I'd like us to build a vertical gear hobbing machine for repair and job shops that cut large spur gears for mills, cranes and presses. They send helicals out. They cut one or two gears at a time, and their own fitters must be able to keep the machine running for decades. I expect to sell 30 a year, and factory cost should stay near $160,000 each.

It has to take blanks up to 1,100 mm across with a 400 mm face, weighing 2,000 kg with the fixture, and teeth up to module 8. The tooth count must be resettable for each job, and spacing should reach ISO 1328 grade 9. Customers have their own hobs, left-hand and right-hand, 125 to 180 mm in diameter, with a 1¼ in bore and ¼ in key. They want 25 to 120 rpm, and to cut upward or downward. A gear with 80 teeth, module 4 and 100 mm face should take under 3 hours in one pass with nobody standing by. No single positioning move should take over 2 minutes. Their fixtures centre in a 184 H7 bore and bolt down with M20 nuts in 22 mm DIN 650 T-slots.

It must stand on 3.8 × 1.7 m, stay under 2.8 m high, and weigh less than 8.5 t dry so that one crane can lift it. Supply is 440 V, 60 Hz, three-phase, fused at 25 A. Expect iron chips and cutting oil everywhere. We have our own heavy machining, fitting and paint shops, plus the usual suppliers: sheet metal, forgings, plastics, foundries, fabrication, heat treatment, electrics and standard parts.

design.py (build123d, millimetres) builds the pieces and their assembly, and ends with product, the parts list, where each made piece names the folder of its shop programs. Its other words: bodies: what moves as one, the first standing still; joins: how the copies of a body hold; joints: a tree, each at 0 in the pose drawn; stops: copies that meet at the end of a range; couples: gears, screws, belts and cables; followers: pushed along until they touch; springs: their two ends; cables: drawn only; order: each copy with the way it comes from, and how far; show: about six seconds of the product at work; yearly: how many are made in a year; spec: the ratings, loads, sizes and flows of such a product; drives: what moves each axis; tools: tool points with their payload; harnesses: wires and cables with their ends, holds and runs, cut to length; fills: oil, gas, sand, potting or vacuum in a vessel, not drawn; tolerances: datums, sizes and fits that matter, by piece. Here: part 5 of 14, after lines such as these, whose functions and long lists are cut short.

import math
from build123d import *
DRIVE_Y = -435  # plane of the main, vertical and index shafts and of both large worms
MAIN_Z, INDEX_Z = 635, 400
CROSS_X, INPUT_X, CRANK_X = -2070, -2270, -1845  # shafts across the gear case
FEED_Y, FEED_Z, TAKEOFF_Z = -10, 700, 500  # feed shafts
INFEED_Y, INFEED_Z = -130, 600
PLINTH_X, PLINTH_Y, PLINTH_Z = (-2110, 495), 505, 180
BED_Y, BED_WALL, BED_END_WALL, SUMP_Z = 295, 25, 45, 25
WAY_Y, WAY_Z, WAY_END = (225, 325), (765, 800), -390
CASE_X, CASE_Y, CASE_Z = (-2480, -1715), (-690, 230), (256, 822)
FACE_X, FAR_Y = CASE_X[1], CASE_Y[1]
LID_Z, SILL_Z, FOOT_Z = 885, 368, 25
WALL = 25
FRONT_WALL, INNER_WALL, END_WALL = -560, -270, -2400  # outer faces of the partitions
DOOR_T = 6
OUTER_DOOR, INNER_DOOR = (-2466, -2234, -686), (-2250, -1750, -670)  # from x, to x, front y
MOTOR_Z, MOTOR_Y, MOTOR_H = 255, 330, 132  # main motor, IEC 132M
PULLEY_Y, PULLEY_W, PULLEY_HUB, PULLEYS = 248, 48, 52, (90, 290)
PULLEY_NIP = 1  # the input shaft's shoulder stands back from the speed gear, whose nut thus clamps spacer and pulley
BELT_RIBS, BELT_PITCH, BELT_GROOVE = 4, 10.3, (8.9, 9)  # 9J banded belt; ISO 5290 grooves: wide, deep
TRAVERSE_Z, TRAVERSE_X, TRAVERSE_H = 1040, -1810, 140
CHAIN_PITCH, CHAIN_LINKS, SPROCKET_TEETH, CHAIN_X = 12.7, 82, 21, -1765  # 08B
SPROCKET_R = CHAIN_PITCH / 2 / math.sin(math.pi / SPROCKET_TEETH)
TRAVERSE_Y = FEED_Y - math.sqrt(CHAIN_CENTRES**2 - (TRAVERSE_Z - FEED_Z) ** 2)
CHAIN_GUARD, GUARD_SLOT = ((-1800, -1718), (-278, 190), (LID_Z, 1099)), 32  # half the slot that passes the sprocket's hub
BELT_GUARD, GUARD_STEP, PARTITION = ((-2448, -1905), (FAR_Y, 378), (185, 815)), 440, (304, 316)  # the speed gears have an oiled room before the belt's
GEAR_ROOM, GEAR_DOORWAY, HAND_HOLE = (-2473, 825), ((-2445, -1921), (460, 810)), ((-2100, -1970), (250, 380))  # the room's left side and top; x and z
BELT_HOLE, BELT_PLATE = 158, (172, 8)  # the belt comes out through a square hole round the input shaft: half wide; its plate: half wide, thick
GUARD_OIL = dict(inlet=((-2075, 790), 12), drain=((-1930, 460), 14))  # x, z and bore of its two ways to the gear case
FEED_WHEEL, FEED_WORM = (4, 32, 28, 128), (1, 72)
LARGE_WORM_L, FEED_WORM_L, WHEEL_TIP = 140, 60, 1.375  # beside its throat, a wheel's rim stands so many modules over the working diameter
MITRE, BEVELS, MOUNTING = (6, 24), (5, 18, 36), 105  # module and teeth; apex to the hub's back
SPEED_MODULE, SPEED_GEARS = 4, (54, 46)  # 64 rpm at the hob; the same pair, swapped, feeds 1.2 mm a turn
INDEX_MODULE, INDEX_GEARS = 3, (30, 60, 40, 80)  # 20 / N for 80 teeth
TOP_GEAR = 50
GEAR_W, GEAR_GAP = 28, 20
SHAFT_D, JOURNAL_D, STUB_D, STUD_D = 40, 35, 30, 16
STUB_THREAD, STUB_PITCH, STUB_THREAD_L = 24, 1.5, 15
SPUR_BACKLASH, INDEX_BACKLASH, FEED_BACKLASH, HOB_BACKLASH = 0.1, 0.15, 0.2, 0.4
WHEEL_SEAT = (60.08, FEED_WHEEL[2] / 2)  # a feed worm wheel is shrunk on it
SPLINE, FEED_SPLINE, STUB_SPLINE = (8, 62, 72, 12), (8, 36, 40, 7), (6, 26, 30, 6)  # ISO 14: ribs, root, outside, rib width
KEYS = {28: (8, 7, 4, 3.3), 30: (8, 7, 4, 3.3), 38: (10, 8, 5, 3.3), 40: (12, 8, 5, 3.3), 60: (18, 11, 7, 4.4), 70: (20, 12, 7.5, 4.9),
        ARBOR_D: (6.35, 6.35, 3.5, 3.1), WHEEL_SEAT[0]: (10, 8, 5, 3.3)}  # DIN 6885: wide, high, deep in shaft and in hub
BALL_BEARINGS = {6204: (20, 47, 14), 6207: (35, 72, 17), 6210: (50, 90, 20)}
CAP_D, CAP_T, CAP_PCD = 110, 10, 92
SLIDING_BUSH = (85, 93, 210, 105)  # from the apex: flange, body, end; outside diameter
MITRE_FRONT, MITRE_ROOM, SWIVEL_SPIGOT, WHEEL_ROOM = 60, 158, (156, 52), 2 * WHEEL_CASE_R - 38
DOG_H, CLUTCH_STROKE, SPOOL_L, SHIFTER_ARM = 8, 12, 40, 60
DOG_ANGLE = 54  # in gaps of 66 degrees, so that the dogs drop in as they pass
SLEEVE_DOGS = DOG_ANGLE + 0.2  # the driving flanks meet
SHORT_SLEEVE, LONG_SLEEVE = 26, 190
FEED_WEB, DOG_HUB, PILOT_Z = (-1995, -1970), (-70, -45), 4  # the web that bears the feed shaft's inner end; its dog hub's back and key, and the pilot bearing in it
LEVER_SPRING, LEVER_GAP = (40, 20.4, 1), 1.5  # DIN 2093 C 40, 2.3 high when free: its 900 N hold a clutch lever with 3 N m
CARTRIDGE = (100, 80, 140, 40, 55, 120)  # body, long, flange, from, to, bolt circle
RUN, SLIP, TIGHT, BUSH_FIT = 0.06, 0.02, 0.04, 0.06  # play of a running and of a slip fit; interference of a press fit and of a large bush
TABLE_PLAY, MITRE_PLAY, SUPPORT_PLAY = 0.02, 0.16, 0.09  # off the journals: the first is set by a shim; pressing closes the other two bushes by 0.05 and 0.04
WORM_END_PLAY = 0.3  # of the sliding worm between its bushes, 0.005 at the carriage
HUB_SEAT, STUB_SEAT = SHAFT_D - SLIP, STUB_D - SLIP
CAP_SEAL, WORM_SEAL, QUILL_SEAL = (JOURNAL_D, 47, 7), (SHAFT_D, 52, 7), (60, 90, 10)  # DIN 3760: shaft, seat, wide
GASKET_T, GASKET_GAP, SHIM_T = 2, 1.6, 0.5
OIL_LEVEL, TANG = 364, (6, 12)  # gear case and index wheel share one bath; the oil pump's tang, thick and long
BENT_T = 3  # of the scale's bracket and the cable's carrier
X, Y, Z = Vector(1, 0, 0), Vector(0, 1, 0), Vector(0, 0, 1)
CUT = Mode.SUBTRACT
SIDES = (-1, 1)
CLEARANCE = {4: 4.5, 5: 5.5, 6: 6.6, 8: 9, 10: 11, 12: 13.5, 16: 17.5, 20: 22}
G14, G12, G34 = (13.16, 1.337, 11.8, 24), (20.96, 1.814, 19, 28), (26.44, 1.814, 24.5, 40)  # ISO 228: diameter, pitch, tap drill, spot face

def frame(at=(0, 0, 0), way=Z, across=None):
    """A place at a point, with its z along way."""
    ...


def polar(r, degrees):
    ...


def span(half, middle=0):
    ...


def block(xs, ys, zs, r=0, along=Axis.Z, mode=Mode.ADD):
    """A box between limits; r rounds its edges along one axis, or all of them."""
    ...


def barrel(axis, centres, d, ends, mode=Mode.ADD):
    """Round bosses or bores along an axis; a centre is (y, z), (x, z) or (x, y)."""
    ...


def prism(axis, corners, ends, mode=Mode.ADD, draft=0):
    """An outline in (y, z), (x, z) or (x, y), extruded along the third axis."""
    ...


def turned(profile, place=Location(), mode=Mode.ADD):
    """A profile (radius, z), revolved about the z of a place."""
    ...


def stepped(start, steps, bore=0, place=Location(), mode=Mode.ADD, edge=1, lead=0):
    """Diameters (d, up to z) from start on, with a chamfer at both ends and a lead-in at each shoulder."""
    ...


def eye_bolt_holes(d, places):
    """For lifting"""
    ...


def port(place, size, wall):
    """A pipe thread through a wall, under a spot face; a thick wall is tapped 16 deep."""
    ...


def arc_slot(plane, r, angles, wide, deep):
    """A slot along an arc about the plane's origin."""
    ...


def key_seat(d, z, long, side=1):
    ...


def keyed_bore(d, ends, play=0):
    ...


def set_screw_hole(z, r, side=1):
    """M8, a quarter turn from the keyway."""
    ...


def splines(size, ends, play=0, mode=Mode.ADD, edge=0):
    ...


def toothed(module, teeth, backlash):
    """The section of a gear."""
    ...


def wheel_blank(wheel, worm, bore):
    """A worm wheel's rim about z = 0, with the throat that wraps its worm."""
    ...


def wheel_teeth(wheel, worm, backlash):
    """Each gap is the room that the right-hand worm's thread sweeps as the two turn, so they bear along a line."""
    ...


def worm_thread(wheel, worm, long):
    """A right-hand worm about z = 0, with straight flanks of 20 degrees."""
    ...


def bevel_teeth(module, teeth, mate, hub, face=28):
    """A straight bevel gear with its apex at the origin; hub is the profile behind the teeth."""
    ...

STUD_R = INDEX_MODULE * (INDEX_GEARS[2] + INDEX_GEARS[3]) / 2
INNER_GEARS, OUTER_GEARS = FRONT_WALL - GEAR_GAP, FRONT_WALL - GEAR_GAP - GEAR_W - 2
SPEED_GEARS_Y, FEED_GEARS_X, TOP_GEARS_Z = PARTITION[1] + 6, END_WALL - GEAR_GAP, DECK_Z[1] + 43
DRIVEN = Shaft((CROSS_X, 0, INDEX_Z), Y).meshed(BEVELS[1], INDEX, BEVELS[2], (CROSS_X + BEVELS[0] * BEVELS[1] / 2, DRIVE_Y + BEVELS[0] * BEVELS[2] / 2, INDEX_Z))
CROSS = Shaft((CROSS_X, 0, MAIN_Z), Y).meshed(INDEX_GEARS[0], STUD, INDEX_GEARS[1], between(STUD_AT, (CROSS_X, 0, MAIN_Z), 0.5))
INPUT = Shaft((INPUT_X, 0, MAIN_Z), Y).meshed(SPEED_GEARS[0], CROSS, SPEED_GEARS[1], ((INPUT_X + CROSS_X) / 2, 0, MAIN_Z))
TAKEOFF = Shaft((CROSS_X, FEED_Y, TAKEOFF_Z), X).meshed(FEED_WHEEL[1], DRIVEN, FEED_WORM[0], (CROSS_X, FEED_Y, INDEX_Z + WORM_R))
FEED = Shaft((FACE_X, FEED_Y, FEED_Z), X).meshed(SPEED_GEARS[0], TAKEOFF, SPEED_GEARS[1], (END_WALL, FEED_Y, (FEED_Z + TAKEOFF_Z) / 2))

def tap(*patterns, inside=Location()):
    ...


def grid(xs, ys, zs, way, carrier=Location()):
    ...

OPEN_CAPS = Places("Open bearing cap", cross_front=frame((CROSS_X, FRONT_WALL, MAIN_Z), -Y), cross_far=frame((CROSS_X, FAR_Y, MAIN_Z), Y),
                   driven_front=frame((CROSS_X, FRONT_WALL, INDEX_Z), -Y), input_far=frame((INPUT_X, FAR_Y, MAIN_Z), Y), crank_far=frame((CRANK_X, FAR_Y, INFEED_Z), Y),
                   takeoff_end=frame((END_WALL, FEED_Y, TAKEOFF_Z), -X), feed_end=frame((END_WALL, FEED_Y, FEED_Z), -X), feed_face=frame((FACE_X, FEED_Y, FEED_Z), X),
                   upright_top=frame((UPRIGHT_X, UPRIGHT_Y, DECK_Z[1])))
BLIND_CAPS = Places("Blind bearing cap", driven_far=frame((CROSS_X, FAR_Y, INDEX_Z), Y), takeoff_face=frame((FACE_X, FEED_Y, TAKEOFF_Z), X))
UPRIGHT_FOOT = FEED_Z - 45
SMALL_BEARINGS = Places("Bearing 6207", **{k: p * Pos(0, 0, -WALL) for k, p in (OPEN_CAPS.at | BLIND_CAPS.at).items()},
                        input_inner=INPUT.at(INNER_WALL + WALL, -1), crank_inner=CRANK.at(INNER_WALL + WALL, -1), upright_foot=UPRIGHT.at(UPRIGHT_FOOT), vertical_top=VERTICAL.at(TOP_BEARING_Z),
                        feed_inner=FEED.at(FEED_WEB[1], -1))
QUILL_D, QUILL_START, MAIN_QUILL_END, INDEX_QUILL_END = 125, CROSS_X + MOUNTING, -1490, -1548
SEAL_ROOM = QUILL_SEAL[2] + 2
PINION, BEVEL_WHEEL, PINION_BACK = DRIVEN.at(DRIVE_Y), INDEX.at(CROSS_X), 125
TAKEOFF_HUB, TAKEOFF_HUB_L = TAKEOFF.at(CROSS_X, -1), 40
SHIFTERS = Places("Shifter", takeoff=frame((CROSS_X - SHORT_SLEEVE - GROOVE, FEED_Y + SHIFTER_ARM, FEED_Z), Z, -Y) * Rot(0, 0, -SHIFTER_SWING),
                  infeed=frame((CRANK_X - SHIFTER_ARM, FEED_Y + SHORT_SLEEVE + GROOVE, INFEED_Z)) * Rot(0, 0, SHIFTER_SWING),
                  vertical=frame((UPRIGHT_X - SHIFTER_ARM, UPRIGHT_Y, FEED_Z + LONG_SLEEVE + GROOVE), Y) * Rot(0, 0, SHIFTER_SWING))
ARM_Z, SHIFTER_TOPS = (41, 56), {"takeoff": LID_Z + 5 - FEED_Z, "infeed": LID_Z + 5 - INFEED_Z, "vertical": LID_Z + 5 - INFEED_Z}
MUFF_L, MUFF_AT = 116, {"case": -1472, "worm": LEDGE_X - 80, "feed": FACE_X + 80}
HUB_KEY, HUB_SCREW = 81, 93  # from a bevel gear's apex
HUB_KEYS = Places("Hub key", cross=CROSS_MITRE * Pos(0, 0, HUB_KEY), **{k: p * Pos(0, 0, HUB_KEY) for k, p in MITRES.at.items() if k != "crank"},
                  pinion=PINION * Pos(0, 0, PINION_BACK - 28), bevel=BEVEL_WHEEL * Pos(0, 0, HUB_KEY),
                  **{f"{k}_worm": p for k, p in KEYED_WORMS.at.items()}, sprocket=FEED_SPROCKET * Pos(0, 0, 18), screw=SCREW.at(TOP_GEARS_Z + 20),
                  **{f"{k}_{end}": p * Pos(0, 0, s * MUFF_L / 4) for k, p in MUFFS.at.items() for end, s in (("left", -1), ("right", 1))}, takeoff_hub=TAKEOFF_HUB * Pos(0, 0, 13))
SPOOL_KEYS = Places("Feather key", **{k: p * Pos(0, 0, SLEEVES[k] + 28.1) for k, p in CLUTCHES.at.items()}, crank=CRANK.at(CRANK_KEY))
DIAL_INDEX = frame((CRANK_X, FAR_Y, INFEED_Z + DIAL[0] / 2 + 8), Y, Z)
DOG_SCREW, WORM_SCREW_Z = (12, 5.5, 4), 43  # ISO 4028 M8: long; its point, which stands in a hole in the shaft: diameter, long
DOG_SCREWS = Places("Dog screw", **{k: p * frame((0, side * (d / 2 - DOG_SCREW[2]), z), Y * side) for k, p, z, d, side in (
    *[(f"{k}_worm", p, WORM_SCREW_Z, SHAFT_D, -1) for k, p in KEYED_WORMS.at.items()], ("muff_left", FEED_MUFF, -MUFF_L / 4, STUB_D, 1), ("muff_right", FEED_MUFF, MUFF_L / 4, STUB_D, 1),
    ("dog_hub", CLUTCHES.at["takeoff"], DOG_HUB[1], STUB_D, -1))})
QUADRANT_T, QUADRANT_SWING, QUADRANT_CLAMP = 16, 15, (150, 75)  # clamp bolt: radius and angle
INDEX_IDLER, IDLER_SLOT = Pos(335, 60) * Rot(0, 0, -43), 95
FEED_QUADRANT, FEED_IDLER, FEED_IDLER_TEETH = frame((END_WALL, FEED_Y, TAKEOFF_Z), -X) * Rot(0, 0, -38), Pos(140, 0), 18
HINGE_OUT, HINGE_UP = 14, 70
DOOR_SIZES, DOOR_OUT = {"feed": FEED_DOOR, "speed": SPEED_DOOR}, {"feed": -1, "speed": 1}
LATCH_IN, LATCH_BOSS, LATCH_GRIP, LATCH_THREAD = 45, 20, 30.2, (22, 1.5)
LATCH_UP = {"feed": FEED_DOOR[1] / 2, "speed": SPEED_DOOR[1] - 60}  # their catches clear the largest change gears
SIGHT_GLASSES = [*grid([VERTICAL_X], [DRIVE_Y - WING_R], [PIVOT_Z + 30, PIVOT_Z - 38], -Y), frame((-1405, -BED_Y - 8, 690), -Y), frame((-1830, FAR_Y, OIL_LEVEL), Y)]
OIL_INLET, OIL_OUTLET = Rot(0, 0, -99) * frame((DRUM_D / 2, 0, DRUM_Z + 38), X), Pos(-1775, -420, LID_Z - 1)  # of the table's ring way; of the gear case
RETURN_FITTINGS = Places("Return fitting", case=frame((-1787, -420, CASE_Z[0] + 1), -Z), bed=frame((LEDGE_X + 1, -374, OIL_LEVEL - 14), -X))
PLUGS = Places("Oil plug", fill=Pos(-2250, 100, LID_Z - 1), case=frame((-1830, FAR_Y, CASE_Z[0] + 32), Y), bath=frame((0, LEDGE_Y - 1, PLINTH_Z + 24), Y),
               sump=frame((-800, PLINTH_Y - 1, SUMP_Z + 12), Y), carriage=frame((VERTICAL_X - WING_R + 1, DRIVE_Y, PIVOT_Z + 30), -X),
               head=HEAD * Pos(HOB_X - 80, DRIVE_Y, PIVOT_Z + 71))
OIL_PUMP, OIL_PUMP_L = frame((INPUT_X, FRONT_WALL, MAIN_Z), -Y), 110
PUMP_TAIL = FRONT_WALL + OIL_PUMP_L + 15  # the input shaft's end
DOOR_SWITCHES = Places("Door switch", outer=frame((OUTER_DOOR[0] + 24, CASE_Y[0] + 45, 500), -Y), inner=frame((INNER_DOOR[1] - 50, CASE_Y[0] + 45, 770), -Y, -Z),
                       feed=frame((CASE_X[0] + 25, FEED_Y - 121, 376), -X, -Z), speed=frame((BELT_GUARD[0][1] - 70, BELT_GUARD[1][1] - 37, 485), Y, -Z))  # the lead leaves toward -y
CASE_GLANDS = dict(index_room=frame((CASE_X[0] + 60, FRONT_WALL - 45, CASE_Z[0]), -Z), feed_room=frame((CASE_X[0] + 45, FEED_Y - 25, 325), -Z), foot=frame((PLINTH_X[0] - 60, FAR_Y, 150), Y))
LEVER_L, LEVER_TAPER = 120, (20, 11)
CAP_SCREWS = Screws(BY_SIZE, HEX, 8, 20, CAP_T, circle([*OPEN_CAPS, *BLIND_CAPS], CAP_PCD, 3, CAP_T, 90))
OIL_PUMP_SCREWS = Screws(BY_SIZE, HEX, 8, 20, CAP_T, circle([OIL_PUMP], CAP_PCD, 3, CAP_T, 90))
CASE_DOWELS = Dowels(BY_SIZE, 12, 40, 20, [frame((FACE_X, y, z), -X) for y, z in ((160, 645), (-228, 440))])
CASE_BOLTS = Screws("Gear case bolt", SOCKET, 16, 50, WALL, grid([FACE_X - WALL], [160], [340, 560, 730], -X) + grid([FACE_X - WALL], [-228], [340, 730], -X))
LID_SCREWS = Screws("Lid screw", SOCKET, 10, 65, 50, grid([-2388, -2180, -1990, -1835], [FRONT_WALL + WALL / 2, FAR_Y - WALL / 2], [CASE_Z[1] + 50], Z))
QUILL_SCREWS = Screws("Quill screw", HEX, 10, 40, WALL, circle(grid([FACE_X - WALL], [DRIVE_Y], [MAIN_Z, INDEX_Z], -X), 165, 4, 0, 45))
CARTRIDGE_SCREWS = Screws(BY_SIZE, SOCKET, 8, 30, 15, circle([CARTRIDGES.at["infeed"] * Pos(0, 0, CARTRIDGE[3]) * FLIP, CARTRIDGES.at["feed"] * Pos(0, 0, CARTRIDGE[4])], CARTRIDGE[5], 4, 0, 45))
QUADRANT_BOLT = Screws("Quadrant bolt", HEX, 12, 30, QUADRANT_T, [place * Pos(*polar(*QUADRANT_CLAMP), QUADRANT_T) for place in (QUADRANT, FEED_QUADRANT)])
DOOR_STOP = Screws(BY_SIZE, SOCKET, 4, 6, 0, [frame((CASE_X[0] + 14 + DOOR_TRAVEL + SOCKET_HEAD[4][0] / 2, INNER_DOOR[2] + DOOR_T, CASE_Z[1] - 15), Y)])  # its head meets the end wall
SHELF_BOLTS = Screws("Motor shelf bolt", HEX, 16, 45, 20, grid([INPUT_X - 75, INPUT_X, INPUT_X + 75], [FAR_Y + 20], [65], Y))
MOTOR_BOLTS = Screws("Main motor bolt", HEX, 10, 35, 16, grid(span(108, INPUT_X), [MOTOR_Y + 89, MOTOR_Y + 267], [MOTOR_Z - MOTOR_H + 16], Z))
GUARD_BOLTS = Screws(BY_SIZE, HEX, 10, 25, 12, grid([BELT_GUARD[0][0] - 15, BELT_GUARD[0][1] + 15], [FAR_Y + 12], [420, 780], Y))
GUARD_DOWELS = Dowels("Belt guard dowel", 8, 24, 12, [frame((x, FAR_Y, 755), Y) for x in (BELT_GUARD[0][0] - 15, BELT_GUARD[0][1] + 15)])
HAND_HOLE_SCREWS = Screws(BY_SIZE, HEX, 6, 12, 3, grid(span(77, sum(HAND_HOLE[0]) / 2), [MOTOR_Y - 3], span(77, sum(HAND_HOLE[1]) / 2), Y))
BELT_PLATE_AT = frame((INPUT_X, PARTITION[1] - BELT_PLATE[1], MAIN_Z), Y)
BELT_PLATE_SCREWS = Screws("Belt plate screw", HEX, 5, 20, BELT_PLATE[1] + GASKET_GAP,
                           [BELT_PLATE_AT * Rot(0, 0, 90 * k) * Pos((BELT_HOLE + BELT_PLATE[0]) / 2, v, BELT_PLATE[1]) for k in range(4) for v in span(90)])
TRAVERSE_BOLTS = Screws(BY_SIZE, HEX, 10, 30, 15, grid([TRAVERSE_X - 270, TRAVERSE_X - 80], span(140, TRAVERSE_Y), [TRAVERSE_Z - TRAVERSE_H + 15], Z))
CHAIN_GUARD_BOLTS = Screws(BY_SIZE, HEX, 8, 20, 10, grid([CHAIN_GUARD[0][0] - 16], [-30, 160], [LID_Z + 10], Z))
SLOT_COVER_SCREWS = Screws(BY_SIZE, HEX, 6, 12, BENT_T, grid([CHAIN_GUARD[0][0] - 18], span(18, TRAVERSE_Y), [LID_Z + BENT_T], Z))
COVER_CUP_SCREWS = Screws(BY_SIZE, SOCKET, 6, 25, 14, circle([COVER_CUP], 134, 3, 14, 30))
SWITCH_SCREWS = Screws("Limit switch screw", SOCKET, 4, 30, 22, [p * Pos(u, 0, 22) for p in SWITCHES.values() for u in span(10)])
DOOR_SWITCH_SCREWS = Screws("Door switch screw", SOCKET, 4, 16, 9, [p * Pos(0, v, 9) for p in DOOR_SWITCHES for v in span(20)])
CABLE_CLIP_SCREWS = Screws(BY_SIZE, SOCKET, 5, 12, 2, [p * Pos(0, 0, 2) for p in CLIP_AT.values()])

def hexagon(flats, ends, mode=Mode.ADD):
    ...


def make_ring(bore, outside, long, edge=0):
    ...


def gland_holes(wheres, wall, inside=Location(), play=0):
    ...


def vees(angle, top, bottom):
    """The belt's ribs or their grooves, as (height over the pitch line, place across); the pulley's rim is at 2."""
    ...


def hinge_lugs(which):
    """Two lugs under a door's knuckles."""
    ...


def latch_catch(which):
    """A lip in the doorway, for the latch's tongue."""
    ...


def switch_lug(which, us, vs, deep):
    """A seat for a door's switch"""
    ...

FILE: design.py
def make_gear_case():
    (x0, x1), (y0, y1), (z0, z1), foot = CASE_X, CASE_Y, CASE_Z, PLINTH_X[0] - 2
    with BuildPart() as case:
        block(CASE_X, CASE_Y, CASE_Z, 8)
        block((x0, foot), CASE_Y, (FOOT_Z, z0), 8)
        block((foot - 10, x1), (-BED_Y, y1), (PLINTH_Z, z0))
        block((x1 - 3, x1), (y0, FRONT_WALL), (SILL_Z, z1), mode=CUT)
        block((x0, x1), (y0, y0 + 2), (SILL_Z, z1), mode=CUT)
        # rooms
        block((x0 + 18, foot - 18), (y0 + 18, y1 - 35), (FOOT_Z, z0), 20, mode=CUT)
        block((foot + 10, x1 - 20), (20 - BED_Y, y1 - 20), (PLINTH_Z, z0), 20, mode=CUT)
        for ys in ((FRONT_WALL + WALL, INNER_WALL), (INNER_WALL + WALL, y1 - WALL)):
            block((END_WALL + WALL, x1 - WALL), ys, (z0 + 20, z1), 4, mode=CUT)
        block((x0 + 14, x1 - 22), (y0 + 30, FRONT_WALL), (z0 + 16, z1), 6, mode=CUT)  # index change gears
        block((x0, END_WALL), span(155, FEED_Y), (345, z1 + 20), 15, Axis.X, CUT)  # feed change gears
        for ys in ((FRONT_WALL + WALL, FEED_Y - 175), (FEED_Y + 175, y1 - WALL)):
            block((x0 + 14, END_WALL), ys, (z0 + 20, z1), 10, mode=CUT)
        block((x0 + 18, END_WALL), span(155, FEED_Y), (z0, 325), 10, mode=CUT)
        block((x0, INNER_DOOR[1] - 10), (y0, INNER_DOOR[2] + DOOR_T + 1), (SILL_Z, z1), mode=CUT)
        block((x0 + 14, INNER_DOOR[1] - 10), (y0, y0 + 40), (SILL_Z, z1), mode=CUT)
        for door, end in ((OUTER_DOOR, OUTER_DOOR[0]), (INNER_DOOR, x0)):  # tracks
            block((end, INNER_DOOR[1]), (door[2] - 0.25, door[2] + DOOR_T + 0.25), (SILL_Z - 8, z1), mode=CUT)
        block(span(70, INPUT_X), (INNER_WALL, INNER_WALL + WALL), (z0 + 20, OIL_LEVEL + 20), 20, Axis.Y, CUT)  # joins the two baths
        block(FEED_WEB, (INNER_WALL, y1), span(65, FEED_Z))
        barrel("y", (INPUT_X, MOTOR_Z), 110, (y1 - 10, y1), CUT)  # the belt passes behind the motor's pulley here
        hinge_lugs("feed")
        latch_catch("feed")
        switch_lug("outer", (-26, 12), span(30), 87)
        switch_lug("inner", span(12), (-30, 65), 87)
        switch_lug("feed", (-12, 14), (-30, 36), 57)
        for k, wall in zip(CASE_GLANDS, (16, 20, 35)):
            gland_holes([k], wall)
        for name, place in (OPEN_CAPS.at | BLIND_CAPS.at).items():
            if name != "upright_top":
                stepped(-WALL, [(BALL_BEARINGS[6207][1], 0)], place=place, mode=CUT)
        for name in ("input_inner", "crank_inner", "feed_inner"):
            stepped(0, [(72, 17), (62, WALL)], place=SMALL_BEARINGS.at[name], mode=CUT)
        barrel("y", [(CROSS_X, MAIN_Z), (CROSS_X, INDEX_Z)], 72, (INNER_WALL, INNER_WALL + WALL), CUT)
        barrel("x", [(DRIVE_Y, MAIN_Z), (DRIVE_Y, INDEX_Z)], QUILL_D, (x1 - WALL, x1), CUT)
        barrel("x", (INFEED_Y, INFEED_Z), CARTRIDGE[0], (x1 - WALL, x1), CUT)
        stepped(-WALL, [(BALL_BEARINGS[6207][1], 0)], place=OIL_PUMP, mode=CUT)
        stepped(-WALL, [(8, 0)], place=DIAL_INDEX, mode=CUT)
        barrel("x", [(y, SILL_Z - 46) for y in span(10, y0 + 62)], 7, (x1 - 12, x1), CUT)  # for a guard's bracket
        port(SIGHT_GLASSES[3], G34, WALL)
        port(PLUGS.at["case"], G12, WALL)
        port(RETURN_FITTINGS.at["case"], G12, WALL)
        eye_bolt_holes(12, grid([END_WALL + WALL / 2, x1 - WALL / 2], [FRONT_WALL + 40, y1 - 40], [z1], Z))
        for spot, bore in GUARD_OIL.values():
            barrel("y", spot, bore, (y1 - WALL, y1), CUT)
        GUARD_DOWELS.tight()
        CASE_DOWELS.hole_and_slot(WALL)
        CASE_BOLTS.clear()
        QUILL_SCREWS.clear()
        CARTRIDGE_SCREWS.tap(which=range(4))
        tap(CAP_SCREWS, OIL_PUMP_SCREWS, LID_SCREWS, QUADRANT_BOLT, SHELF_BOLTS, GUARD_BOLTS, COVER_CUP_SCREWS, DOOR_SWITCH_SCREWS, CABLE_CLIP_SCREWS)
    return case.part


def make_gear_case_lid():
    (x0, x1), (y0, y1), z0 = CASE_X, CASE_Y, CASE_Z[1]
    with BuildPart() as lid:
        block(CASE_X, CASE_Y, (z0 - 20, LID_Z), 8, None)
        block(CASE_X, CASE_Y, (z0 - 20, z0 + GASKET_GAP), mode=CUT)
        block((END_WALL + WALL, x1 - WALL), (FRONT_WALL + WALL, y1 - WALL), (z0, LID_Z - 16), 15, mode=CUT)
        block((x0 + 14, x1 - 22), (y0 + 34, FRONT_WALL), (z0, LID_Z - 16), 15, mode=CUT)
        block((x0 + 14, END_WALL), (FRONT_WALL + WALL, y1 - WALL), (z0, LID_Z - 16), 15, mode=CUT)
        for door, end in ((OUTER_DOOR, OUTER_DOOR[0]), (INNER_DOOR, x0)):
            block((end - 4, INNER_DOOR[1] + 4), (door[2] - 0.25, door[2] + DOOR_T + 0.25), (z0, z0 + 8.5), 3, mode=CUT)
        for s in SIDES:
            block((TRAVERSE_X - 300, TRAVERSE_X - 50), (TRAVERSE_Y + s * 55, TRAVERSE_Y + s * 160), (LID_Z, TRAVERSE_Z - TRAVERSE_H), 12)
        block(span(16, CHAIN_X), (TRAVERSE_Y + 10, FEED_Y + 10), (z0, LID_Z), 8, mode=CUT)
        for name in ("takeoff", "infeed"):
            stepped(ARM_Z[1], [(36, SHIFTER_TOPS[name] - 15), (44, SHIFTER_TOPS[name])], place=SHIFTERS.at[name])
            stepped(0, [(20, SHIFTER_TOPS[name])], place=SHIFTERS.at[name], mode=CUT)
        barrel("z", [tuple(place.position)[:2] for place in (OIL_OUTLET, *CHAIN_GUARD_BOLTS.places)], 40, (LID_Z - WALL - 1, LID_Z - 1))
        port(OIL_OUTLET, G14, WALL)
        port(PLUGS.at["fill"], G12, WALL)
        LID_SCREWS.clear(20)
        tap(TRAVERSE_BOLTS, CHAIN_GUARD_BOLTS, SLOT_COVER_SCREWS, SWITCH_SCREWS)
    return lid.part


def make_lid_gasket():
    with BuildPart() as gasket:
        block((END_WALL, FACE_X - 1), (FRONT_WALL, FAR_Y - 1), (0, GASKET_T), 8)
        block((END_WALL + WALL, FACE_X - WALL), (FRONT_WALL + WALL, FAR_Y - WALL), (0, GASKET_T), 15, mode=CUT)
        barrel("z", [tuple(place.position)[:2] for place in LID_SCREWS.places], CLEARANCE[LID_SCREWS.d], (0, GASKET_T), CUT)
    return gasket.part


def sliding_door(door, pull):
    with BuildPart() as plate:
        block((0, door[1] - door[0]), (0, CASE_Z[1] - SILL_Z + 16), (0, DOOR_T), 3)
        barrel("z", pull, 12, (0, DOOR_T), CUT)
    return plate.part


def make_outer_door():
    return sliding_door(OUTER_DOOR, (95, 410))


def make_inner_door():
    x, _, z = DOOR_STOP.places[0].position
    with BuildPart() as door:
        add(sliding_door(INNER_DOOR, (270, 410)))
        barrel("z", (x - INNER_DOOR[0], z - SILL_Z + 8), DOOR_STOP.d, (0, DOOR_T), CUT)
    return door.part


def hinged_door(which):
    """A cast door with its hinge along z and its leaf along x."""
    (wide, high), out = DOOR_SIZES[which], DOOR_OUT[which]
    with BuildPart() as door:
        block((16, wide), (-out * HINGE_OUT, out * (8 - HINGE_OUT)), (0, high), 15, Axis.Y)
        for z in (HINGE_UP, high - HINGE_UP - 30):
            prism("z", [(-11, -11, 10), (50, -11), (50, 11), (-11, 11, 10)], (z, z + 30))
        barrel("y", (wide - LATCH_IN, LATCH_UP[which]), 44, (-out * HINGE_OUT, out * (LATCH_BOSS - HINGE_OUT)))
        barrel("y", (wide - LATCH_IN, LATCH_UP[which]), LATCH_THREAD[0], span(30), CUT)
        barrel("z", (0, 0), 10.2, (0, high), CUT)
    return door.part


def make_feed_gear_door():
    return hinged_door("feed")


def make_speed_gear_door():
    return hinged_door("speed")


def make_belt_guard():
    """The belt runs dry behind the partition; two bosses, laid in jointing compound, lead the gears' oil across its room."""
    (x0, x1), (y0, y1), (z0, z1) = BELT_GUARD
    step, shallow, (back, front), face = GUARD_STEP, MOTOR_Y - 6, PARTITION, y1 - GASKET_GAP
    (left, top), rim, half = GEAR_ROOM, PULLEY_Y + PULLEY_W, BELT_PLATE[0]
    with BuildPart() as guard:
        prism("x", [(y0, z0), (shallow, z0, 14), (shallow, z1), (y0, z1)], (x0, x1))
        prism("x", [(rim, step), (face, step, 6), (face, top, 4), (rim, top)], (left, x1))
        for place in GUARD_BOLTS.places:
            block(span(16, place.position.X), (y0, y0 + 12), (place.position.Z - 38, place.position.Z + 18), 6, Axis.Y)
        hinge_lugs("speed")
        prism("x", [(y0, z0 + 8), (shallow - 8, z0 + 8, 6), (shallow - 8, step), (back, step), (back, z1 - 8), (y0, z1 - 8)], (x0 + 8, x1 - 8), CUT)
        block((left + 8, x1 - 8), (front, face - 8), (step + 8, top - 8), 4, Axis.X, CUT)
        block(span(half + 6, INPUT_X), (rim, back), span(half + 6, MAIN_Z))
        block(span(BELT_HOLE, INPUT_X), (rim, front), span(BELT_HOLE, MAIN_Z), 10, Axis.Y, CUT)
        block(span(half + 0.1, INPUT_X), (front - BELT_PLATE_SCREWS.grip, front), span(half + 0.1, MAIN_Z), 15, Axis.Y, CUT)  # centres the plate and its seal
        BELT_PLATE_SCREWS.drill(BELT_PLATE_SCREWS.d, (rim - front, 0), Location(), None)
        block(GEAR_DOORWAY[0], (face - 8, face), GEAR_DOORWAY[1], 20, Axis.Y, CUT)
        block(HAND_HOLE[0], (shallow - 8, shallow), HAND_HOLE[1], 20, Axis.Y, CUT)
        barrel("y", (INPUT_X, MOTOR_Z), 104, (y0, y1), CUT)
        latch_catch("speed")
        block(GEAR_DOORWAY[0][:1] + (x1,), (face, y1), (step, top), mode=CUT)
        switch_lug("speed", (-12, 39), span(30), DOOR_SWITCHES.at["speed"].position.Y - front)
        for spot, bore in GUARD_OIL.values():
            barrel("y", spot, 38, (y0, front))
            barrel("y", spot, bore, (y0, front), CUT)
        barrel("y", (CROSS_X, MAIN_Z), CAP_SEAL[0] + 3, PARTITION, CUT)
        barrel("y", (CROSS_X, MAIN_Z), CAP_SEAL[1], (front - CAP_SEAL[2], front), CUT)
        gland_holes(["guard"], 8)
        DOOR_SWITCH_SCREWS.tap()
        HAND_HOLE_SCREWS.drill(HAND_HOLE_SCREWS.d, (-12, 0), Location(), None)
        GUARD_BOLTS.clear()
        GUARD_DOWELS.hole_and_slot(GUARD_BOLTS.grip)
    return guard.part


def belt_plate_blank(thick):
    block(span(BELT_PLATE[0]), span(BELT_PLATE[0]), (0, thick), 15)
    BELT_PLATE_SCREWS.clear(inside=BELT_PLATE_AT)


def make_belt_plate():
    """With the speed gears off, it comes out through the door with its seal and spacer, and the belt after it"""
    (shaft, seat, wide), thick = WORM_SEAL, BELT_PLATE[1]
    with BuildPart() as plate:
        belt_plate_blank(thick)
        stepped(0, [(shaft + 3, thick - wide), (seat, thick)], mode=CUT)
    return plate.part


def make_belt_plate_gasket():
    with BuildPart() as gasket:
        belt_plate_blank(GASKET_T)
        block(span(BELT_HOLE), span(BELT_HOLE), (0, GASKET_T), 10, mode=CUT)
    return gasket.part


def guard_plate(opening, rim, thick):
    """Over an opening of the belt guard, with x and z as its x and y."""
    (x0, x1), (z0, z1) = opening
    block((x0 - rim, x1 + rim), (z0 - rim, z1 + rim), (0, thick), 15)


def make_hand_hole_cover():
    with BuildPart() as cover:
        guard_plate(HAND_HOLE, 22, HAND_HOLE_SCREWS.grip)
        barrel("z", [(p.position.X, p.position.Z) for p in HAND_HOLE_SCREWS.places], CLEARANCE[HAND_HOLE_SCREWS.d], (0, HAND_HOLE_SCREWS.grip), CUT)
    return cover.part


def make_door_gasket():
    with BuildPart() as gasket:
        guard_plate(GEAR_DOORWAY, 9, GASKET_T)
        block(*GEAR_DOORWAY, (0, GASKET_T), 20, mode=CUT)
    return gasket.part


def make_chain_guard():
    (x0, x1), (y0, y1), (z0, z1) = CHAIN_GUARD

    def hood(wall):
        return [(y0 + wall, z0 - 20), (y0 + wall, z1 - wall, 14 - wall), (TRAVERSE_Y + 35, z1 - wall, 80 - wall), (y1 - wall, z1 - 58 - wall, 14 - wall), (y1 - wall, z0 - 20)]

    with BuildPart() as guard:
        prism("x", hood(0), (x0, x1))
        fillet(guard.edges().filter_by(Axis.X, reverse=True).filter_by_position(Axis.Z, z0, z1), 6)
        block((x0, x1), (y0, y1), (z0 - 20, z0), mode=CUT)
        for place in CHAIN_GUARD_BOLTS.places:
            block((x0 - 30, x0 + 7), span(15, place.position.Y), (z0, z0 + 10), 6)
        prism("x", hood(7), (x0 + 7, x1 - 7), CUT)
        block((x0, x0 + 8), span(GUARD_SLOT, TRAVERSE_Y), (z0 - 40, TRAVERSE_Z + GUARD_SLOT), GUARD_SLOT - 1, Axis.X, CUT)
        CHAIN_GUARD_BOLTS.clear()
    return guard.part


SLOT_COVER = Pos(CHAIN_GUARD[0][0] + 5, TRAVERSE_Y, LID_Z)


def make_slot_cover():
    """Stands on the lid and shuts the chain guard's slot under the motor's shaft"""
    t, high = BENT_T, TRAVERSE_Z - LID_Z
    with BuildPart() as cover:
        prism("y", [(-35, 0), (0, 0, 2 * t), (0, high - 16), (-t, high - 16), (-t, t, t), (-35, t)], span(GUARD_SLOT - 1.5))
        barrel("x", (0, high), 2 * GUARD_SLOT, (-t, 0), CUT)
        SLOT_COVER_SCREWS.clear(inside=SLOT_COVER)
    return cover.part


SHELF = Pos(INPUT_X, 0, 0)


def make_motor_shelf():
    top = MOTOR_Z - MOTOR_H
    with BuildPart() as shelf:
        prism("x", [(FAR_Y, 30), (FAR_Y + 20, 30), (FAR_Y + 20, top - 20, 6), (MOTOR_Y + 300, top - 20), (MOTOR_Y + 300, top), (FAR_Y, top)], span(140))
        for s in SIDES:
            prism("x", [(FAR_Y + 20, 30), (MOTOR_Y + 300, top - 25), (MOTOR_Y + 300, top - 20), (FAR_Y + 20, top - 20)], (s * 125, s * 140))
        for place in SHELF_BOLTS.places:  # slots take up the belt
            block(span(8.75, place.position.X - INPUT_X), (FAR_Y, FAR_Y + 20), span(23, place.position.Z - 5), 8.5, Axis.Y, CUT)
        MOTOR_BOLTS.tap(SHELF)
    return shelf.part


def make_spare_bush():
    return make_ring(50, 74, 150, 2)


def bearing_cap(sealed):
    with BuildPart() as cap:
        stepped(-8, [(72 - RUN, 0), (CAP_D - RUN, CAP_T)])
        stepped(-8, [(60, -2), (JOURNAL_D + 1, CAP_T - CAP_SEAL[2]), (CAP_SEAL[1], CAP_T)] if sealed else [(60, -2)], mode=CUT)
        CAP_SCREWS.clear(inside=OPEN_CAPS.at["cross_front"], which=range(3))
    return cap.part


def make_open_bearing_cap():
    return bearing_cap(True)


def make_blind_bearing_cap():
    return bearing_cap(False)


def quill(z, outside, which):
    """A round shaft housing with its flange on z = 0; inside the case it reaches up to the bevel gear."""
    start, end, (_, seat, wide) = QUILL_START - FACE_X, outside[-1][1], BALL_BEARINGS[6210]
    with BuildPart() as housing:
        turned([(0, start), (58, start), (58, -WALL - 5), ((QUILL_D - SLIP) / 2, -WALL + 1), ((QUILL_D - SLIP) / 2, 0), *outside, (0, end)])
        stepped(start, [(seat, start + wide), (80, end - wide - SEAL_ROOM), (seat, end)], mode=CUT)
        QUILL_SCREWS.tap(frame((FACE_X, DRIVE_Y, z), X), which)
    return housing.part


def make_main_shaft_housing():
    return quill(MAIN_Z, [(121, 0), (121, 58, 10), (102, 58), (102, 82, 8), (86, 82), (80, 170, 14), (58, 178), (56, MAIN_QUILL_END - FACE_X)], range(4))


def make_index_shaft_housing():
    return quill(INDEX_Z, [(106, 0), (106, 78, 10), (88, 82), (84, INDEX_QUILL_END - FACE_X, 14)], range(4, 8))


def stud_slot(place, ends):
    """For a stud's T-nut, along the x of a place."""
    for wide, over, deep, r in ((14, 0, QUADRANT_T, 6), (22.4, 3, 9, 5)):
        with BuildSketch(Plane(place * Pos(sum(ends) / 2, 0))) as slot:
            RectangleRounded(ends[1] - ends[0] + 2 * over, wide, r)
        extrude(slot.sketch, deep, mode=CUT)


def quadrant_plate(corners, *slots):
    """It swings on a bearing cap, and a bolt in its arc clamps it"""
    clamp_r, angle = QUADRANT_CLAMP
    with BuildPart() as quadrant:
        prism("z", corners, (0, QUADRANT_T))
        Hole(CAP_D / 2)
        for place, ends in slots:
            stud_slot(place, ends)
        arc_slot(Plane.XY, clamp_r, (angle + 0.2, angle + QUADRANT_SWING - 0.2), 13.1, QUADRANT_T)
    return quadrant.part


def make_quadrant():
    clamp_r, angle = QUADRANT_CLAMP
    arm = [(*tuple((INDEX_IDLER * Pos(u, v)).position)[:2], 20) for u, v in ((32, -24), (32, 24), (-IDLER_SLOT - 8, 24), (-IDLER_SLOT - 8, -22))]
    return quadrant_plate([(-72, -72, 70), (60, -72, 60), (110, -28, 30), (STUD_R + 90, -28, 60), *arm, (STUD_R + 75, 28, 20), (100, 28, 20), (*polar(clamp_r + 30, angle - 14), 15),
                           (*polar(clamp_r + 36, angle + QUADRANT_SWING + 14), 15), (-72, 60, 60)], (Pos(STUD_R, 0), (-60, 25)), (INDEX_IDLER, (-IDLER_SLOT, 17)))


def make_feed_quadrant():
    (clamp_r, angle), end = QUADRANT_CLAMP, FEED_IDLER.position.X + 28
    return quadrant_plate([(-70, -70, 69), (60, -70, 50), (100, -24, 25), (end, -24, 15), (end, 24, 15), (85, 24, 12), (*polar(clamp_r + 23, angle - 8), 12),
                           (*polar(clamp_r + 23, angle + QUADRANT_SWING + 8), 12), (-70, 55, 50)], (FEED_IDLER, (-64, 17)))


STUD_L, IDLER_STUD_L, OILER = GEAR_GAP - QUADRANT_T + 2 * GEAR_W + 2.1, GEAR_GAP - QUADRANT_T + GEAR_W + 0.1, (6, 7)


def gear_stud(long, oil_hole):
    """Its shoulder clamps the collar on the quadrant."""
    with BuildPart() as stud:
        stepped(1 - QUADRANT_T, [(12, -4), (9.4, -0.5), (12, GEAR_GAP - QUADRANT_T - 0.1), (STUD_D - RUN, long), (38, long + 5)])
        hexagon(24, (long + 5, long + 15))
        stepped(oil_hole - 3, [(5, long + 15 - OILER[1]), (OILER[0] - SLIP, long + 15)], mode=CUT)  # oil way to the journal
        barrel("y", (0, oil_hole), 3, (0, STUD_D), CUT)
    return stud.part


def make_quadrant_stud():
    return gear_stud(STUD_L, STUD_L - GEAR_W - 1)


def make_idler_stud():
    return gear_stud(IDLER_STUD_L, IDLER_STUD_L - GEAR_W / 2)


def make_feed_idler():
    with BuildPart() as gear:
        extrude(toothed(SPEED_MODULE, FEED_IDLER_TEETH, SPUR_BACKLASH), GEAR_W, dir=Z)
        fillet(gear.edges().filter_by(Axis.Z).group_by(lambda edge: round(math.hypot(edge.center().X, edge.center().Y), 2))[0], 1.8)
        Hole(STUD_D / 2)
    return gear.part


def make_stud_collar():
    return make_ring(12.5, 38, GEAR_GAP - QUADRANT_T - 0.1)


def make_stud_sleeve():
    with BuildPart() as sleeve:
        stepped(0, [(STUB_SEAT, GEAR_W), (38, GEAR_W + 2), (STUB_SEAT, 2 * GEAR_W + 2)], STUD_D, edge=0.5)
        for z in (GEAR_W / 2, 1.5 * GEAR_W + 2):
            key_seat(STUB_D, z, 22)
    return sleeve.part


def change_gear(module, teeth, splined=False):
    with BuildPart() as gear:
        extrude(toothed(module, teeth, SPUR_BACKLASH), GEAR_W, dir=Z)
        if splined:
            splines(STUB_SPLINE, (0, GEAR_W), RUN, CUT)
        else:
            keyed_bore(STUB_D, (0, GEAR_W))
        if module * teeth >= 180:
            barrel("z", [polar(0.27 * module * teeth, 45 + 90 * k) for k in range(4)], 2 * round(0.1 * module * teeth), (0, GEAR_W), CUT)
    return gear.part


def make_index_gear_30():
    return change_gear(INDEX_MODULE, INDEX_GEARS[0])


def make_index_gear_60():
    return change_gear(INDEX_MODULE, INDEX_GEARS[1])


def make_index_gear_40():
    return change_gear(INDEX_MODULE, INDEX_GEARS[2])


def make_index_gear_80():
    return change_gear(INDEX_MODULE, INDEX_GEARS[3])


def make_change_gear_54():
    return change_gear(SPEED_MODULE, SPEED_GEARS[0], True)


def make_change_gear_46():
    return change_gear(SPEED_MODULE, SPEED_GEARS[1], True)


def make_upright_gear():
    return change_gear(INDEX_MODULE, TOP_GEAR)


SCREW_GEAR_L = 44


def make_screw_gear():
    with BuildPart() as gear:
        extrude(toothed(INDEX_MODULE, TOP_GEAR, SPUR_BACKLASH), GEAR_W, dir=Z)
        stepped(-3, [(58, SCREW_GEAR_L - 3)])
        keyed_bore(SHAFT_D, (-3, SCREW_GEAR_L))
    return gear.part


def keyed_mitre(back, spigot):
    with BuildPart() as gear:
        bevel_teeth(*MITRE, MITRE[1], [(60, 84), (35, 84), (35, back - spigot), (29, back - spigot), (29, back)])
        barrel("z", (0, 0), 70, (0, MITRE_FRONT), CUT)
        keyed_bore(SHAFT_D, (0, back))
        set_screw_hole(HUB_SCREW, 35)
    return gear.part


def make_mitre_gear():
    return keyed_mitre(MOUNTING, 3)


def make_cross_mitre():
    return keyed_mitre(DRIVE_Y - FRONT_WALL - WALL, 1)


def make_sliding_mitre():
    with BuildPart() as gear:
        bevel_teeth(*MITRE, MITRE[1], [(60, SLIDING_BUSH[0]), (45 - MITRE_PLAY / 2, SLIDING_BUSH[0]), (45 - MITRE_PLAY / 2, SLIDING_BUSH[2] + 19), (44, SLIDING_BUSH[2] + 20)])
        splines(SPLINE, (0, SLIDING_BUSH[2] + 20), 0.1, CUT)
    return gear.part


def make_index_pinion():
    with BuildPart() as gear:
        bevel_teeth(*BEVELS, [(33, 96), (33, PINION_BACK)])
        keyed_bore(SHAFT_D, (0, PINION_BACK))
        set_screw_hole(PINION_BACK - 12, 33)
    return gear.part


def make_index_bevel_gear():
    with BuildPart() as gear:
        bevel_teeth(BEVELS[0], BEVELS[2], BEVELS[1], [(80, 62), (35, 62), (35, MOUNTING - 3), (29, MOUNTING - 3), (29, MOUNTING)])
        keyed_bore(SHAFT_D, (0, MOUNTING))
        set_screw_hole(HUB_SCREW, 35)
    return gear.part


def make_feed_worm():
    with BuildPart() as worm:
        worm_thread(FEED_WHEEL, FEED_WORM, FEED_WORM_L)
        stepped(29, [(60, 55)])
        keyed_bore(SHAFT_D, (-30, 55))
        set_screw_hole(WORM_SCREW_Z, 30, -1)
    return worm.part

def make_sliding_worm():
    shoulder = 50 - WORM_END_PLAY / 2
    with BuildPart() as worm:
        worm_thread(FEED_WHEEL, FEED_WORM, FEED_WORM_L)
        stepped(-92, [(52 - RUN, -shoulder), (61, shoulder), (52 - RUN, 92)])
        splines(FEED_SPLINE, span(92), 0.1, CUT)
    return worm.part


def make_feed_worm_wheel():
    wide, _, _, deep = KEYS[WHEEL_SEAT[0]]
    with BuildPart() as wheel:
        add(wheel_blank(FEED_WHEEL, FEED_WORM, round(WHEEL_SEAT[0])))
        block((0, 30 + deep), span((wide + SLIP) / 2), span(WHEEL_SEAT[1]), mode=CUT)
        wheel_teeth(FEED_WHEEL, FEED_WORM, FEED_BACKLASH)
    return wheel.part


def dogs(ends, start):
    """Three clutch dogs."""
    with BuildSketch(Plane.XY.offset(ends[0])) as claws:
        with PolarLocations(0, 3, start):
            Polygon((0, 0), polar(50, -DOG_ANGLE / 2), polar(50, DOG_ANGLE / 2), align=None)
        Circle(34, mode=Mode.INTERSECT)
        Circle(25, mode=CUT)
    extrude(claws.sketch, ends[1] - ends[0])


def dog_sleeve(start, steps):
    """Runs loose on its shaft, with the worm wheel shrunk on about z = 0."""
    long = steps[-1][1]
    with BuildPart() as sleeve:
        stepped(start, steps, SHAFT_D + RUN, edge=0)
        dogs((long, long + DOG_H), SLEEVE_DOGS)
        key_seat(WHEEL_SEAT[0], 0, 22)
    return sleeve.part


def make_dog_sleeve():
    return dog_sleeve(-WHEEL_SEAT[1], [WHEEL_SEAT, (70, SHORT_SLEEVE)])


def make_long_dog_sleeve():
    thrust = WAY_Z[1] - FEED_Z - RUN  # a flange under the column takes the worm's lift
    return dog_sleeve(UPRIGHT_FOOT + BALL_BEARINGS[6207][2] - FEED_Z, [(46, -WHEEL_SEAT[1]), WHEEL_SEAT, (70, thrust - 8), (84, thrust), (70, LONG_SLEEVE)])


def make_takeoff_hub():
    """Keyed on its shaft, with the worm wheel shrunk on about z = 0"""
    with BuildPart() as hub:
        stepped(-WHEEL_SEAT[1], [WHEEL_SEAT, (68, TAKEOFF_HUB_L)])
        keyed_bore(SHAFT_D, (-WHEEL_SEAT[1], TAKEOFF_HUB_L))
        key_seat(WHEEL_SEAT[0], 0, 22, -1)
        set_screw_hole(TAKEOFF_HUB_L - 12, 34)
    return hub.part


def make_dog_hub():
    """The take-off clutch's driven half, keyed on the feed shaft's end"""
    (back, key), seat = DOG_HUB, BALL_BEARINGS[6204][1]
    with BuildPart() as hub:
        stepped(back, [(50, -10), (70, SHORT_SLEEVE)], edge=0)
        dogs((SHORT_SLEEVE, SHORT_SLEEVE + DOG_H), SLEEVE_DOGS)
        stepped(PILOT_Z - 20, [(seat - 6, PILOT_Z), (seat, SHORT_SLEEVE)], mode=CUT)
        keyed_bore(STUB_D, (back, PILOT_Z))
        set_screw_hole(key, 25, -1)
    return hub.part


def make_clutch_spool():
    with BuildPart() as spool:
        stepped(0, [(70, SPOOL_L / 2 - 6.2), (54, SPOOL_L / 2 + 6.2), (70, SPOOL_L)], edge=0)
        dogs((0.5 - DOG_H, 0), 0)
        keyed_bore(SHAFT_D, (-DOG_H, SPOOL_L), RUN)
    return spool.part


def collar(bore, outside):
    with BuildPart() as ring:
        stepped(0, [(outside, 20)], bore)
        set_screw_hole(10, outside / 2)
    return ring.part


def make_shaft_collar():
    return collar(SHAFT_D, 63)


def make_sliding_mitre_collar():
    return collar(90, 118)


def make_shifter_arm():
    with BuildPart() as arm:
        prism("z", [(-18, -18, 17), (18, -18, 17), (SHIFTER_ARM + 12, -11, 9), (SHIFTER_ARM + 12, 11, 9), (18, 18, 17), (-18, 18, 17)], ARM_Z)
        barrel("z", (0, 0), 20, ARM_Z, CUT)
        barrel("z", (SHIFTER_ARM, 0), 12 - SLIP, ARM_Z, CUT)
        barrel("y", (0, sum(ARM_Z) / 2), 6, span(20), CUT)
    return arm.part


def shifter_shaft(top):
    with BuildPart() as shaft:
        stepped(ARM_Z[0], [(20 - RUN, top + LEVER_GAP + 20.5)])
        barrel("y", [(0, sum(ARM_Z) / 2), (0, top + LEVER_GAP + 10)], 6 - SLIP, span(10), CUT)
    return shaft.part


def make_shifter_shaft():
    return shifter_shaft(SHIFTER_TOPS["infeed"])


def make_short_shifter_shaft():
    return shifter_shaft(SHIFTER_TOPS["takeoff"])


def make_lever_spring():
    """As fitted."""
    outside, bore, thick = LEVER_SPRING
    with BuildPart() as spring:
        turned([(bore / 2, -thick), (outside / 2, -LEVER_GAP), (outside / 2, thick - LEVER_GAP), (bore / 2, 0)])
    return spring.part


def make_clutch_lever():
    with BuildPart() as lever:
        prism("z", [(20, -20, 19), (20, 20, 19), (-20, LEVER_TAPER[0], 19), (-LEVER_L - 12, LEVER_TAPER[1], 10), (-LEVER_L - 12, -LEVER_TAPER[1], 10), (-20, -LEVER_TAPER[0], 19)], (0, 20))
        barrel("z", (0, 0), 20, (0, 20), CUT)
        barrel("z", (-LEVER_L, 0), 8, (0, 20), CUT)
        barrel("y", (0, 10), 6, span(20), CUT)
    return lever.part


def sprocket(bore, hub):
    with BuildPart() as wheel:
        with BuildSketch(Plane.XY.offset(-3.6)):
            Circle(SPROCKET_R + 3)
            with PolarLocations(SPROCKET_R, SPROCKET_TEETH):
                Circle(4.4, mode=CUT)
                Polygon((-1.9, -3.95), (6, -7.7), (6, 7.7), (-1.9, 3.95), align=None, mode=CUT)
        extrude(amount=7.2)
        stepped(0, [(hub, 38)])
        keyed_bore(bore, (-4, 38))
        set_screw_hole(24, hub / 2)
    return wheel.part


def make_feed_sprocket():
    return sprocket(SHAFT_D, 64)


def make_motor_sprocket():
    return sprocket(28, 56)


def grooved_rim(d):
    """Four 9J grooves, of 38 degrees in the small pulley and 40 in the large one."""
    return [(d / 2 + 2, 0), *[(d / 2 + h, PULLEY_W / 2 + w) for h, w in vees(38 if d < 150 else 40, 2, 2 - BELT_GROOVE[1])], (d / 2 + 2, PULLEY_W)]


def make_motor_pulley():
    long = MOTOR_Y - PULLEY_Y - 1.5
    with BuildPart() as pulley:
        turned([(0, 0), *grooved_rim(PULLEYS[0]), (30, PULLEY_W), (30, long), (0, long)])
        keyed_bore(38, (0, long))
        barrel("z", (0, 0), 54, (0, 2), CUT)
    return pulley.part


def make_pulley_washer():
    return make_ring(13, 50, 6, 0.5)


def make_input_pulley():
    r, long = PULLEYS[1] / 2 - 20, PULLEY_HUB
    with BuildPart() as pulley:
        turned([(0, 0), (32, 0), (34, 16, 5), (r - 2, 16, 5), (r, 0), *grooved_rim(PULLEYS[1]), (r, PULLEY_W), (r - 2, 32, 5), (34, 32, 5), (32, long), (0, long)])
        keyed_bore(STUB_D, (0, long))
    return pulley.part


def make_pulley_spacer():
    """The partition's seal runs on it"""
    return make_ring(STUB_D, WORM_SEAL[0], SPEED_GEARS_Y - PULLEY_Y - PULLEY_HUB, 1)


def dog_holes(shaft, *wheres):
    for where in wheres:
        stepped(0, [(DOG_SCREW[1] + 0.1, DOG_SCREW[0])], place=shaft.place.inverse() * DOG_SCREWS.at[where], mode=CUT)


def spline_stub(shoulder, s, set_back=0):
    """Cuts a change gear's seat down to its ribs, which centre the gear by their flanks; the cutter runs out in a groove at the shoulder."""
    ends, (ribs, root, *rest) = sorted((shoulder - s * set_back, shoulder + s * GEAR_W)), STUB_SPLINE
    with BuildPart(mode=Mode.PRIVATE) as waste:
        barrel("z", (0, 0), STUB_D + 2, ends)
        splines((ribs, root - 1.2, *rest), sorted((shoulder + s * 3, shoulder + s * GEAR_W)), mode=CUT)
        barrel("z", (0, 0), root - 1.4, ends, CUT)
    add(waste.part, mode=CUT)


def stub_before(face):
    """Start and steps of a change gear's seat whose shoulder is at face and whose thread and relief lie before it."""
    return face - GEAR_W - 3 - STUB_THREAD_L, [(STUB_THREAD, face - GEAR_W - 3), (STUB_THREAD - 2.3, face - GEAR_W + 1), (STUB_SEAT, face)]


def stub_after(face):
    return [(STUB_SEAT, face + GEAR_W - 1), (STUB_THREAD - 2.3, face + GEAR_W + 3), (STUB_THREAD, face + GEAR_W + 3 + STUB_THREAD_L)]


def make_input_shaft():
    with BuildPart() as shaft:
        INPUT.steps(PUMP_TAIL, [(25, INNER_WALL + 6), (JOURNAL_D, INNER_WALL + WALL), (HUB_SEAT, FAR_Y - WALL), (JOURNAL_D, PULLEY_Y), *stub_after(SPEED_GEARS_Y)])
        block(span(15), span((TANG[0] + SLIP) / 2), (PUMP_TAIL - 9, PUMP_TAIL + TANG[1] + 2), 2.6, Axis.X, CUT)  # drives the oil pump
        key_seat(STUB_D, PULLEY_Y + PULLEY_W / 2, 40)
        spline_stub(SPEED_GEARS_Y, 1, PULLEY_NIP)
    return shaft.part


def make_cross_shaft():
    start, stub = stub_before(OUTER_GEARS)
    with BuildPart() as shaft:
        CROSS.steps(start, [*stub, (JOURNAL_D, FRONT_WALL + WALL), (HUB_SEAT, FAR_Y - WALL), (JOURNAL_D, SPEED_GEARS_Y), *stub_after(SPEED_GEARS_Y)])
        key_seat(STUB_D, OUTER_GEARS - GEAR_W / 2, 22)
        spline_stub(SPEED_GEARS_Y, 1)
        key_seat(SHAFT_D, DRIVE_Y - HUB_KEY, 36)
    return shaft.part


def make_driven_shaft():
    start, stub = stub_before(INNER_GEARS)
    with BuildPart() as shaft:
        DRIVEN.steps(start, [*stub, (JOURNAL_D, FRONT_WALL + WALL), (HUB_SEAT, FAR_Y - WALL), (JOURNAL_D, FAR_Y - 6)])
        key_seat(STUB_D, INNER_GEARS - GEAR_W / 2, 22)
        key_seat(SHAFT_D, DRIVE_Y + PINION_BACK - 28, 36)
        key_seat(SHAFT_D, FEED_Y, 36)
        dog_holes(DRIVEN, "takeoff_worm")
    return shaft.part


def make_takeoff_shaft():
    start, stub = stub_before(FEED_GEARS_X)
    with BuildPart() as shaft:
        TAKEOFF.steps(start, [*stub, (JOURNAL_D, END_WALL + WALL), (HUB_SEAT, FACE_X - WALL), (JOURNAL_D, FACE_X - 6)])
        spline_stub(TAKEOFF.z(FEED_GEARS_X), -1)
        key_seat(SHAFT_D, TAKEOFF.z(HUB_KEYS.at["takeoff_hub"].position.X), 36)
    return shaft.part


def make_feed_gear_shaft():
    """Carries the driven change gear and the take-off clutch's spool; its nose runs in the feed shaft's dog hub"""
    (start, stub), (nose, _, wide), end = stub_before(FEED_GEARS_X), BALL_BEARINGS[6204], CROSS_X - PILOT_Z
    with BuildPart() as shaft:
        FEED.steps(start, [*stub, (JOURNAL_D, END_WALL + WALL), (HUB_SEAT, end - wide - 2), (nose + 6, end - wide), (nose, end)])
        spline_stub(FEED.z(FEED_GEARS_X), -1)
        key_seat(SHAFT_D, FEED.z(SPOOL_KEYS.at["takeoff"].position.X), 56)
    return shaft.part


def make_feed_shaft():
    back, key = (CROSS_X - z for z in DOG_HUB)
    with BuildPart() as shaft:
        FEED.steps(2 * key - back, [(STUB_SEAT, back), (JOURNAL_D, FEED_WEB[1]), (HUB_SEAT, FACE_X - WALL), (JOURNAL_D, MUFF_AT["feed"] - MUFF_L / 2), (STUB_SEAT, MUFF_AT["feed"])])
        key_seat(STUB_D, FEED.z(key), 40)
        key_seat(STUB_D, FEED.z(MUFF_AT["feed"] - MUFF_L / 4), 40)
        key_seat(SHAFT_D, FEED.z(CRANK_X), 36)
        key_seat(SHAFT_D, FEED.z(CHAIN_X - 18), 36)
        dog_holes(FEED, "infeed_worm", "muff_left", "dog_hub")
    return shaft.part
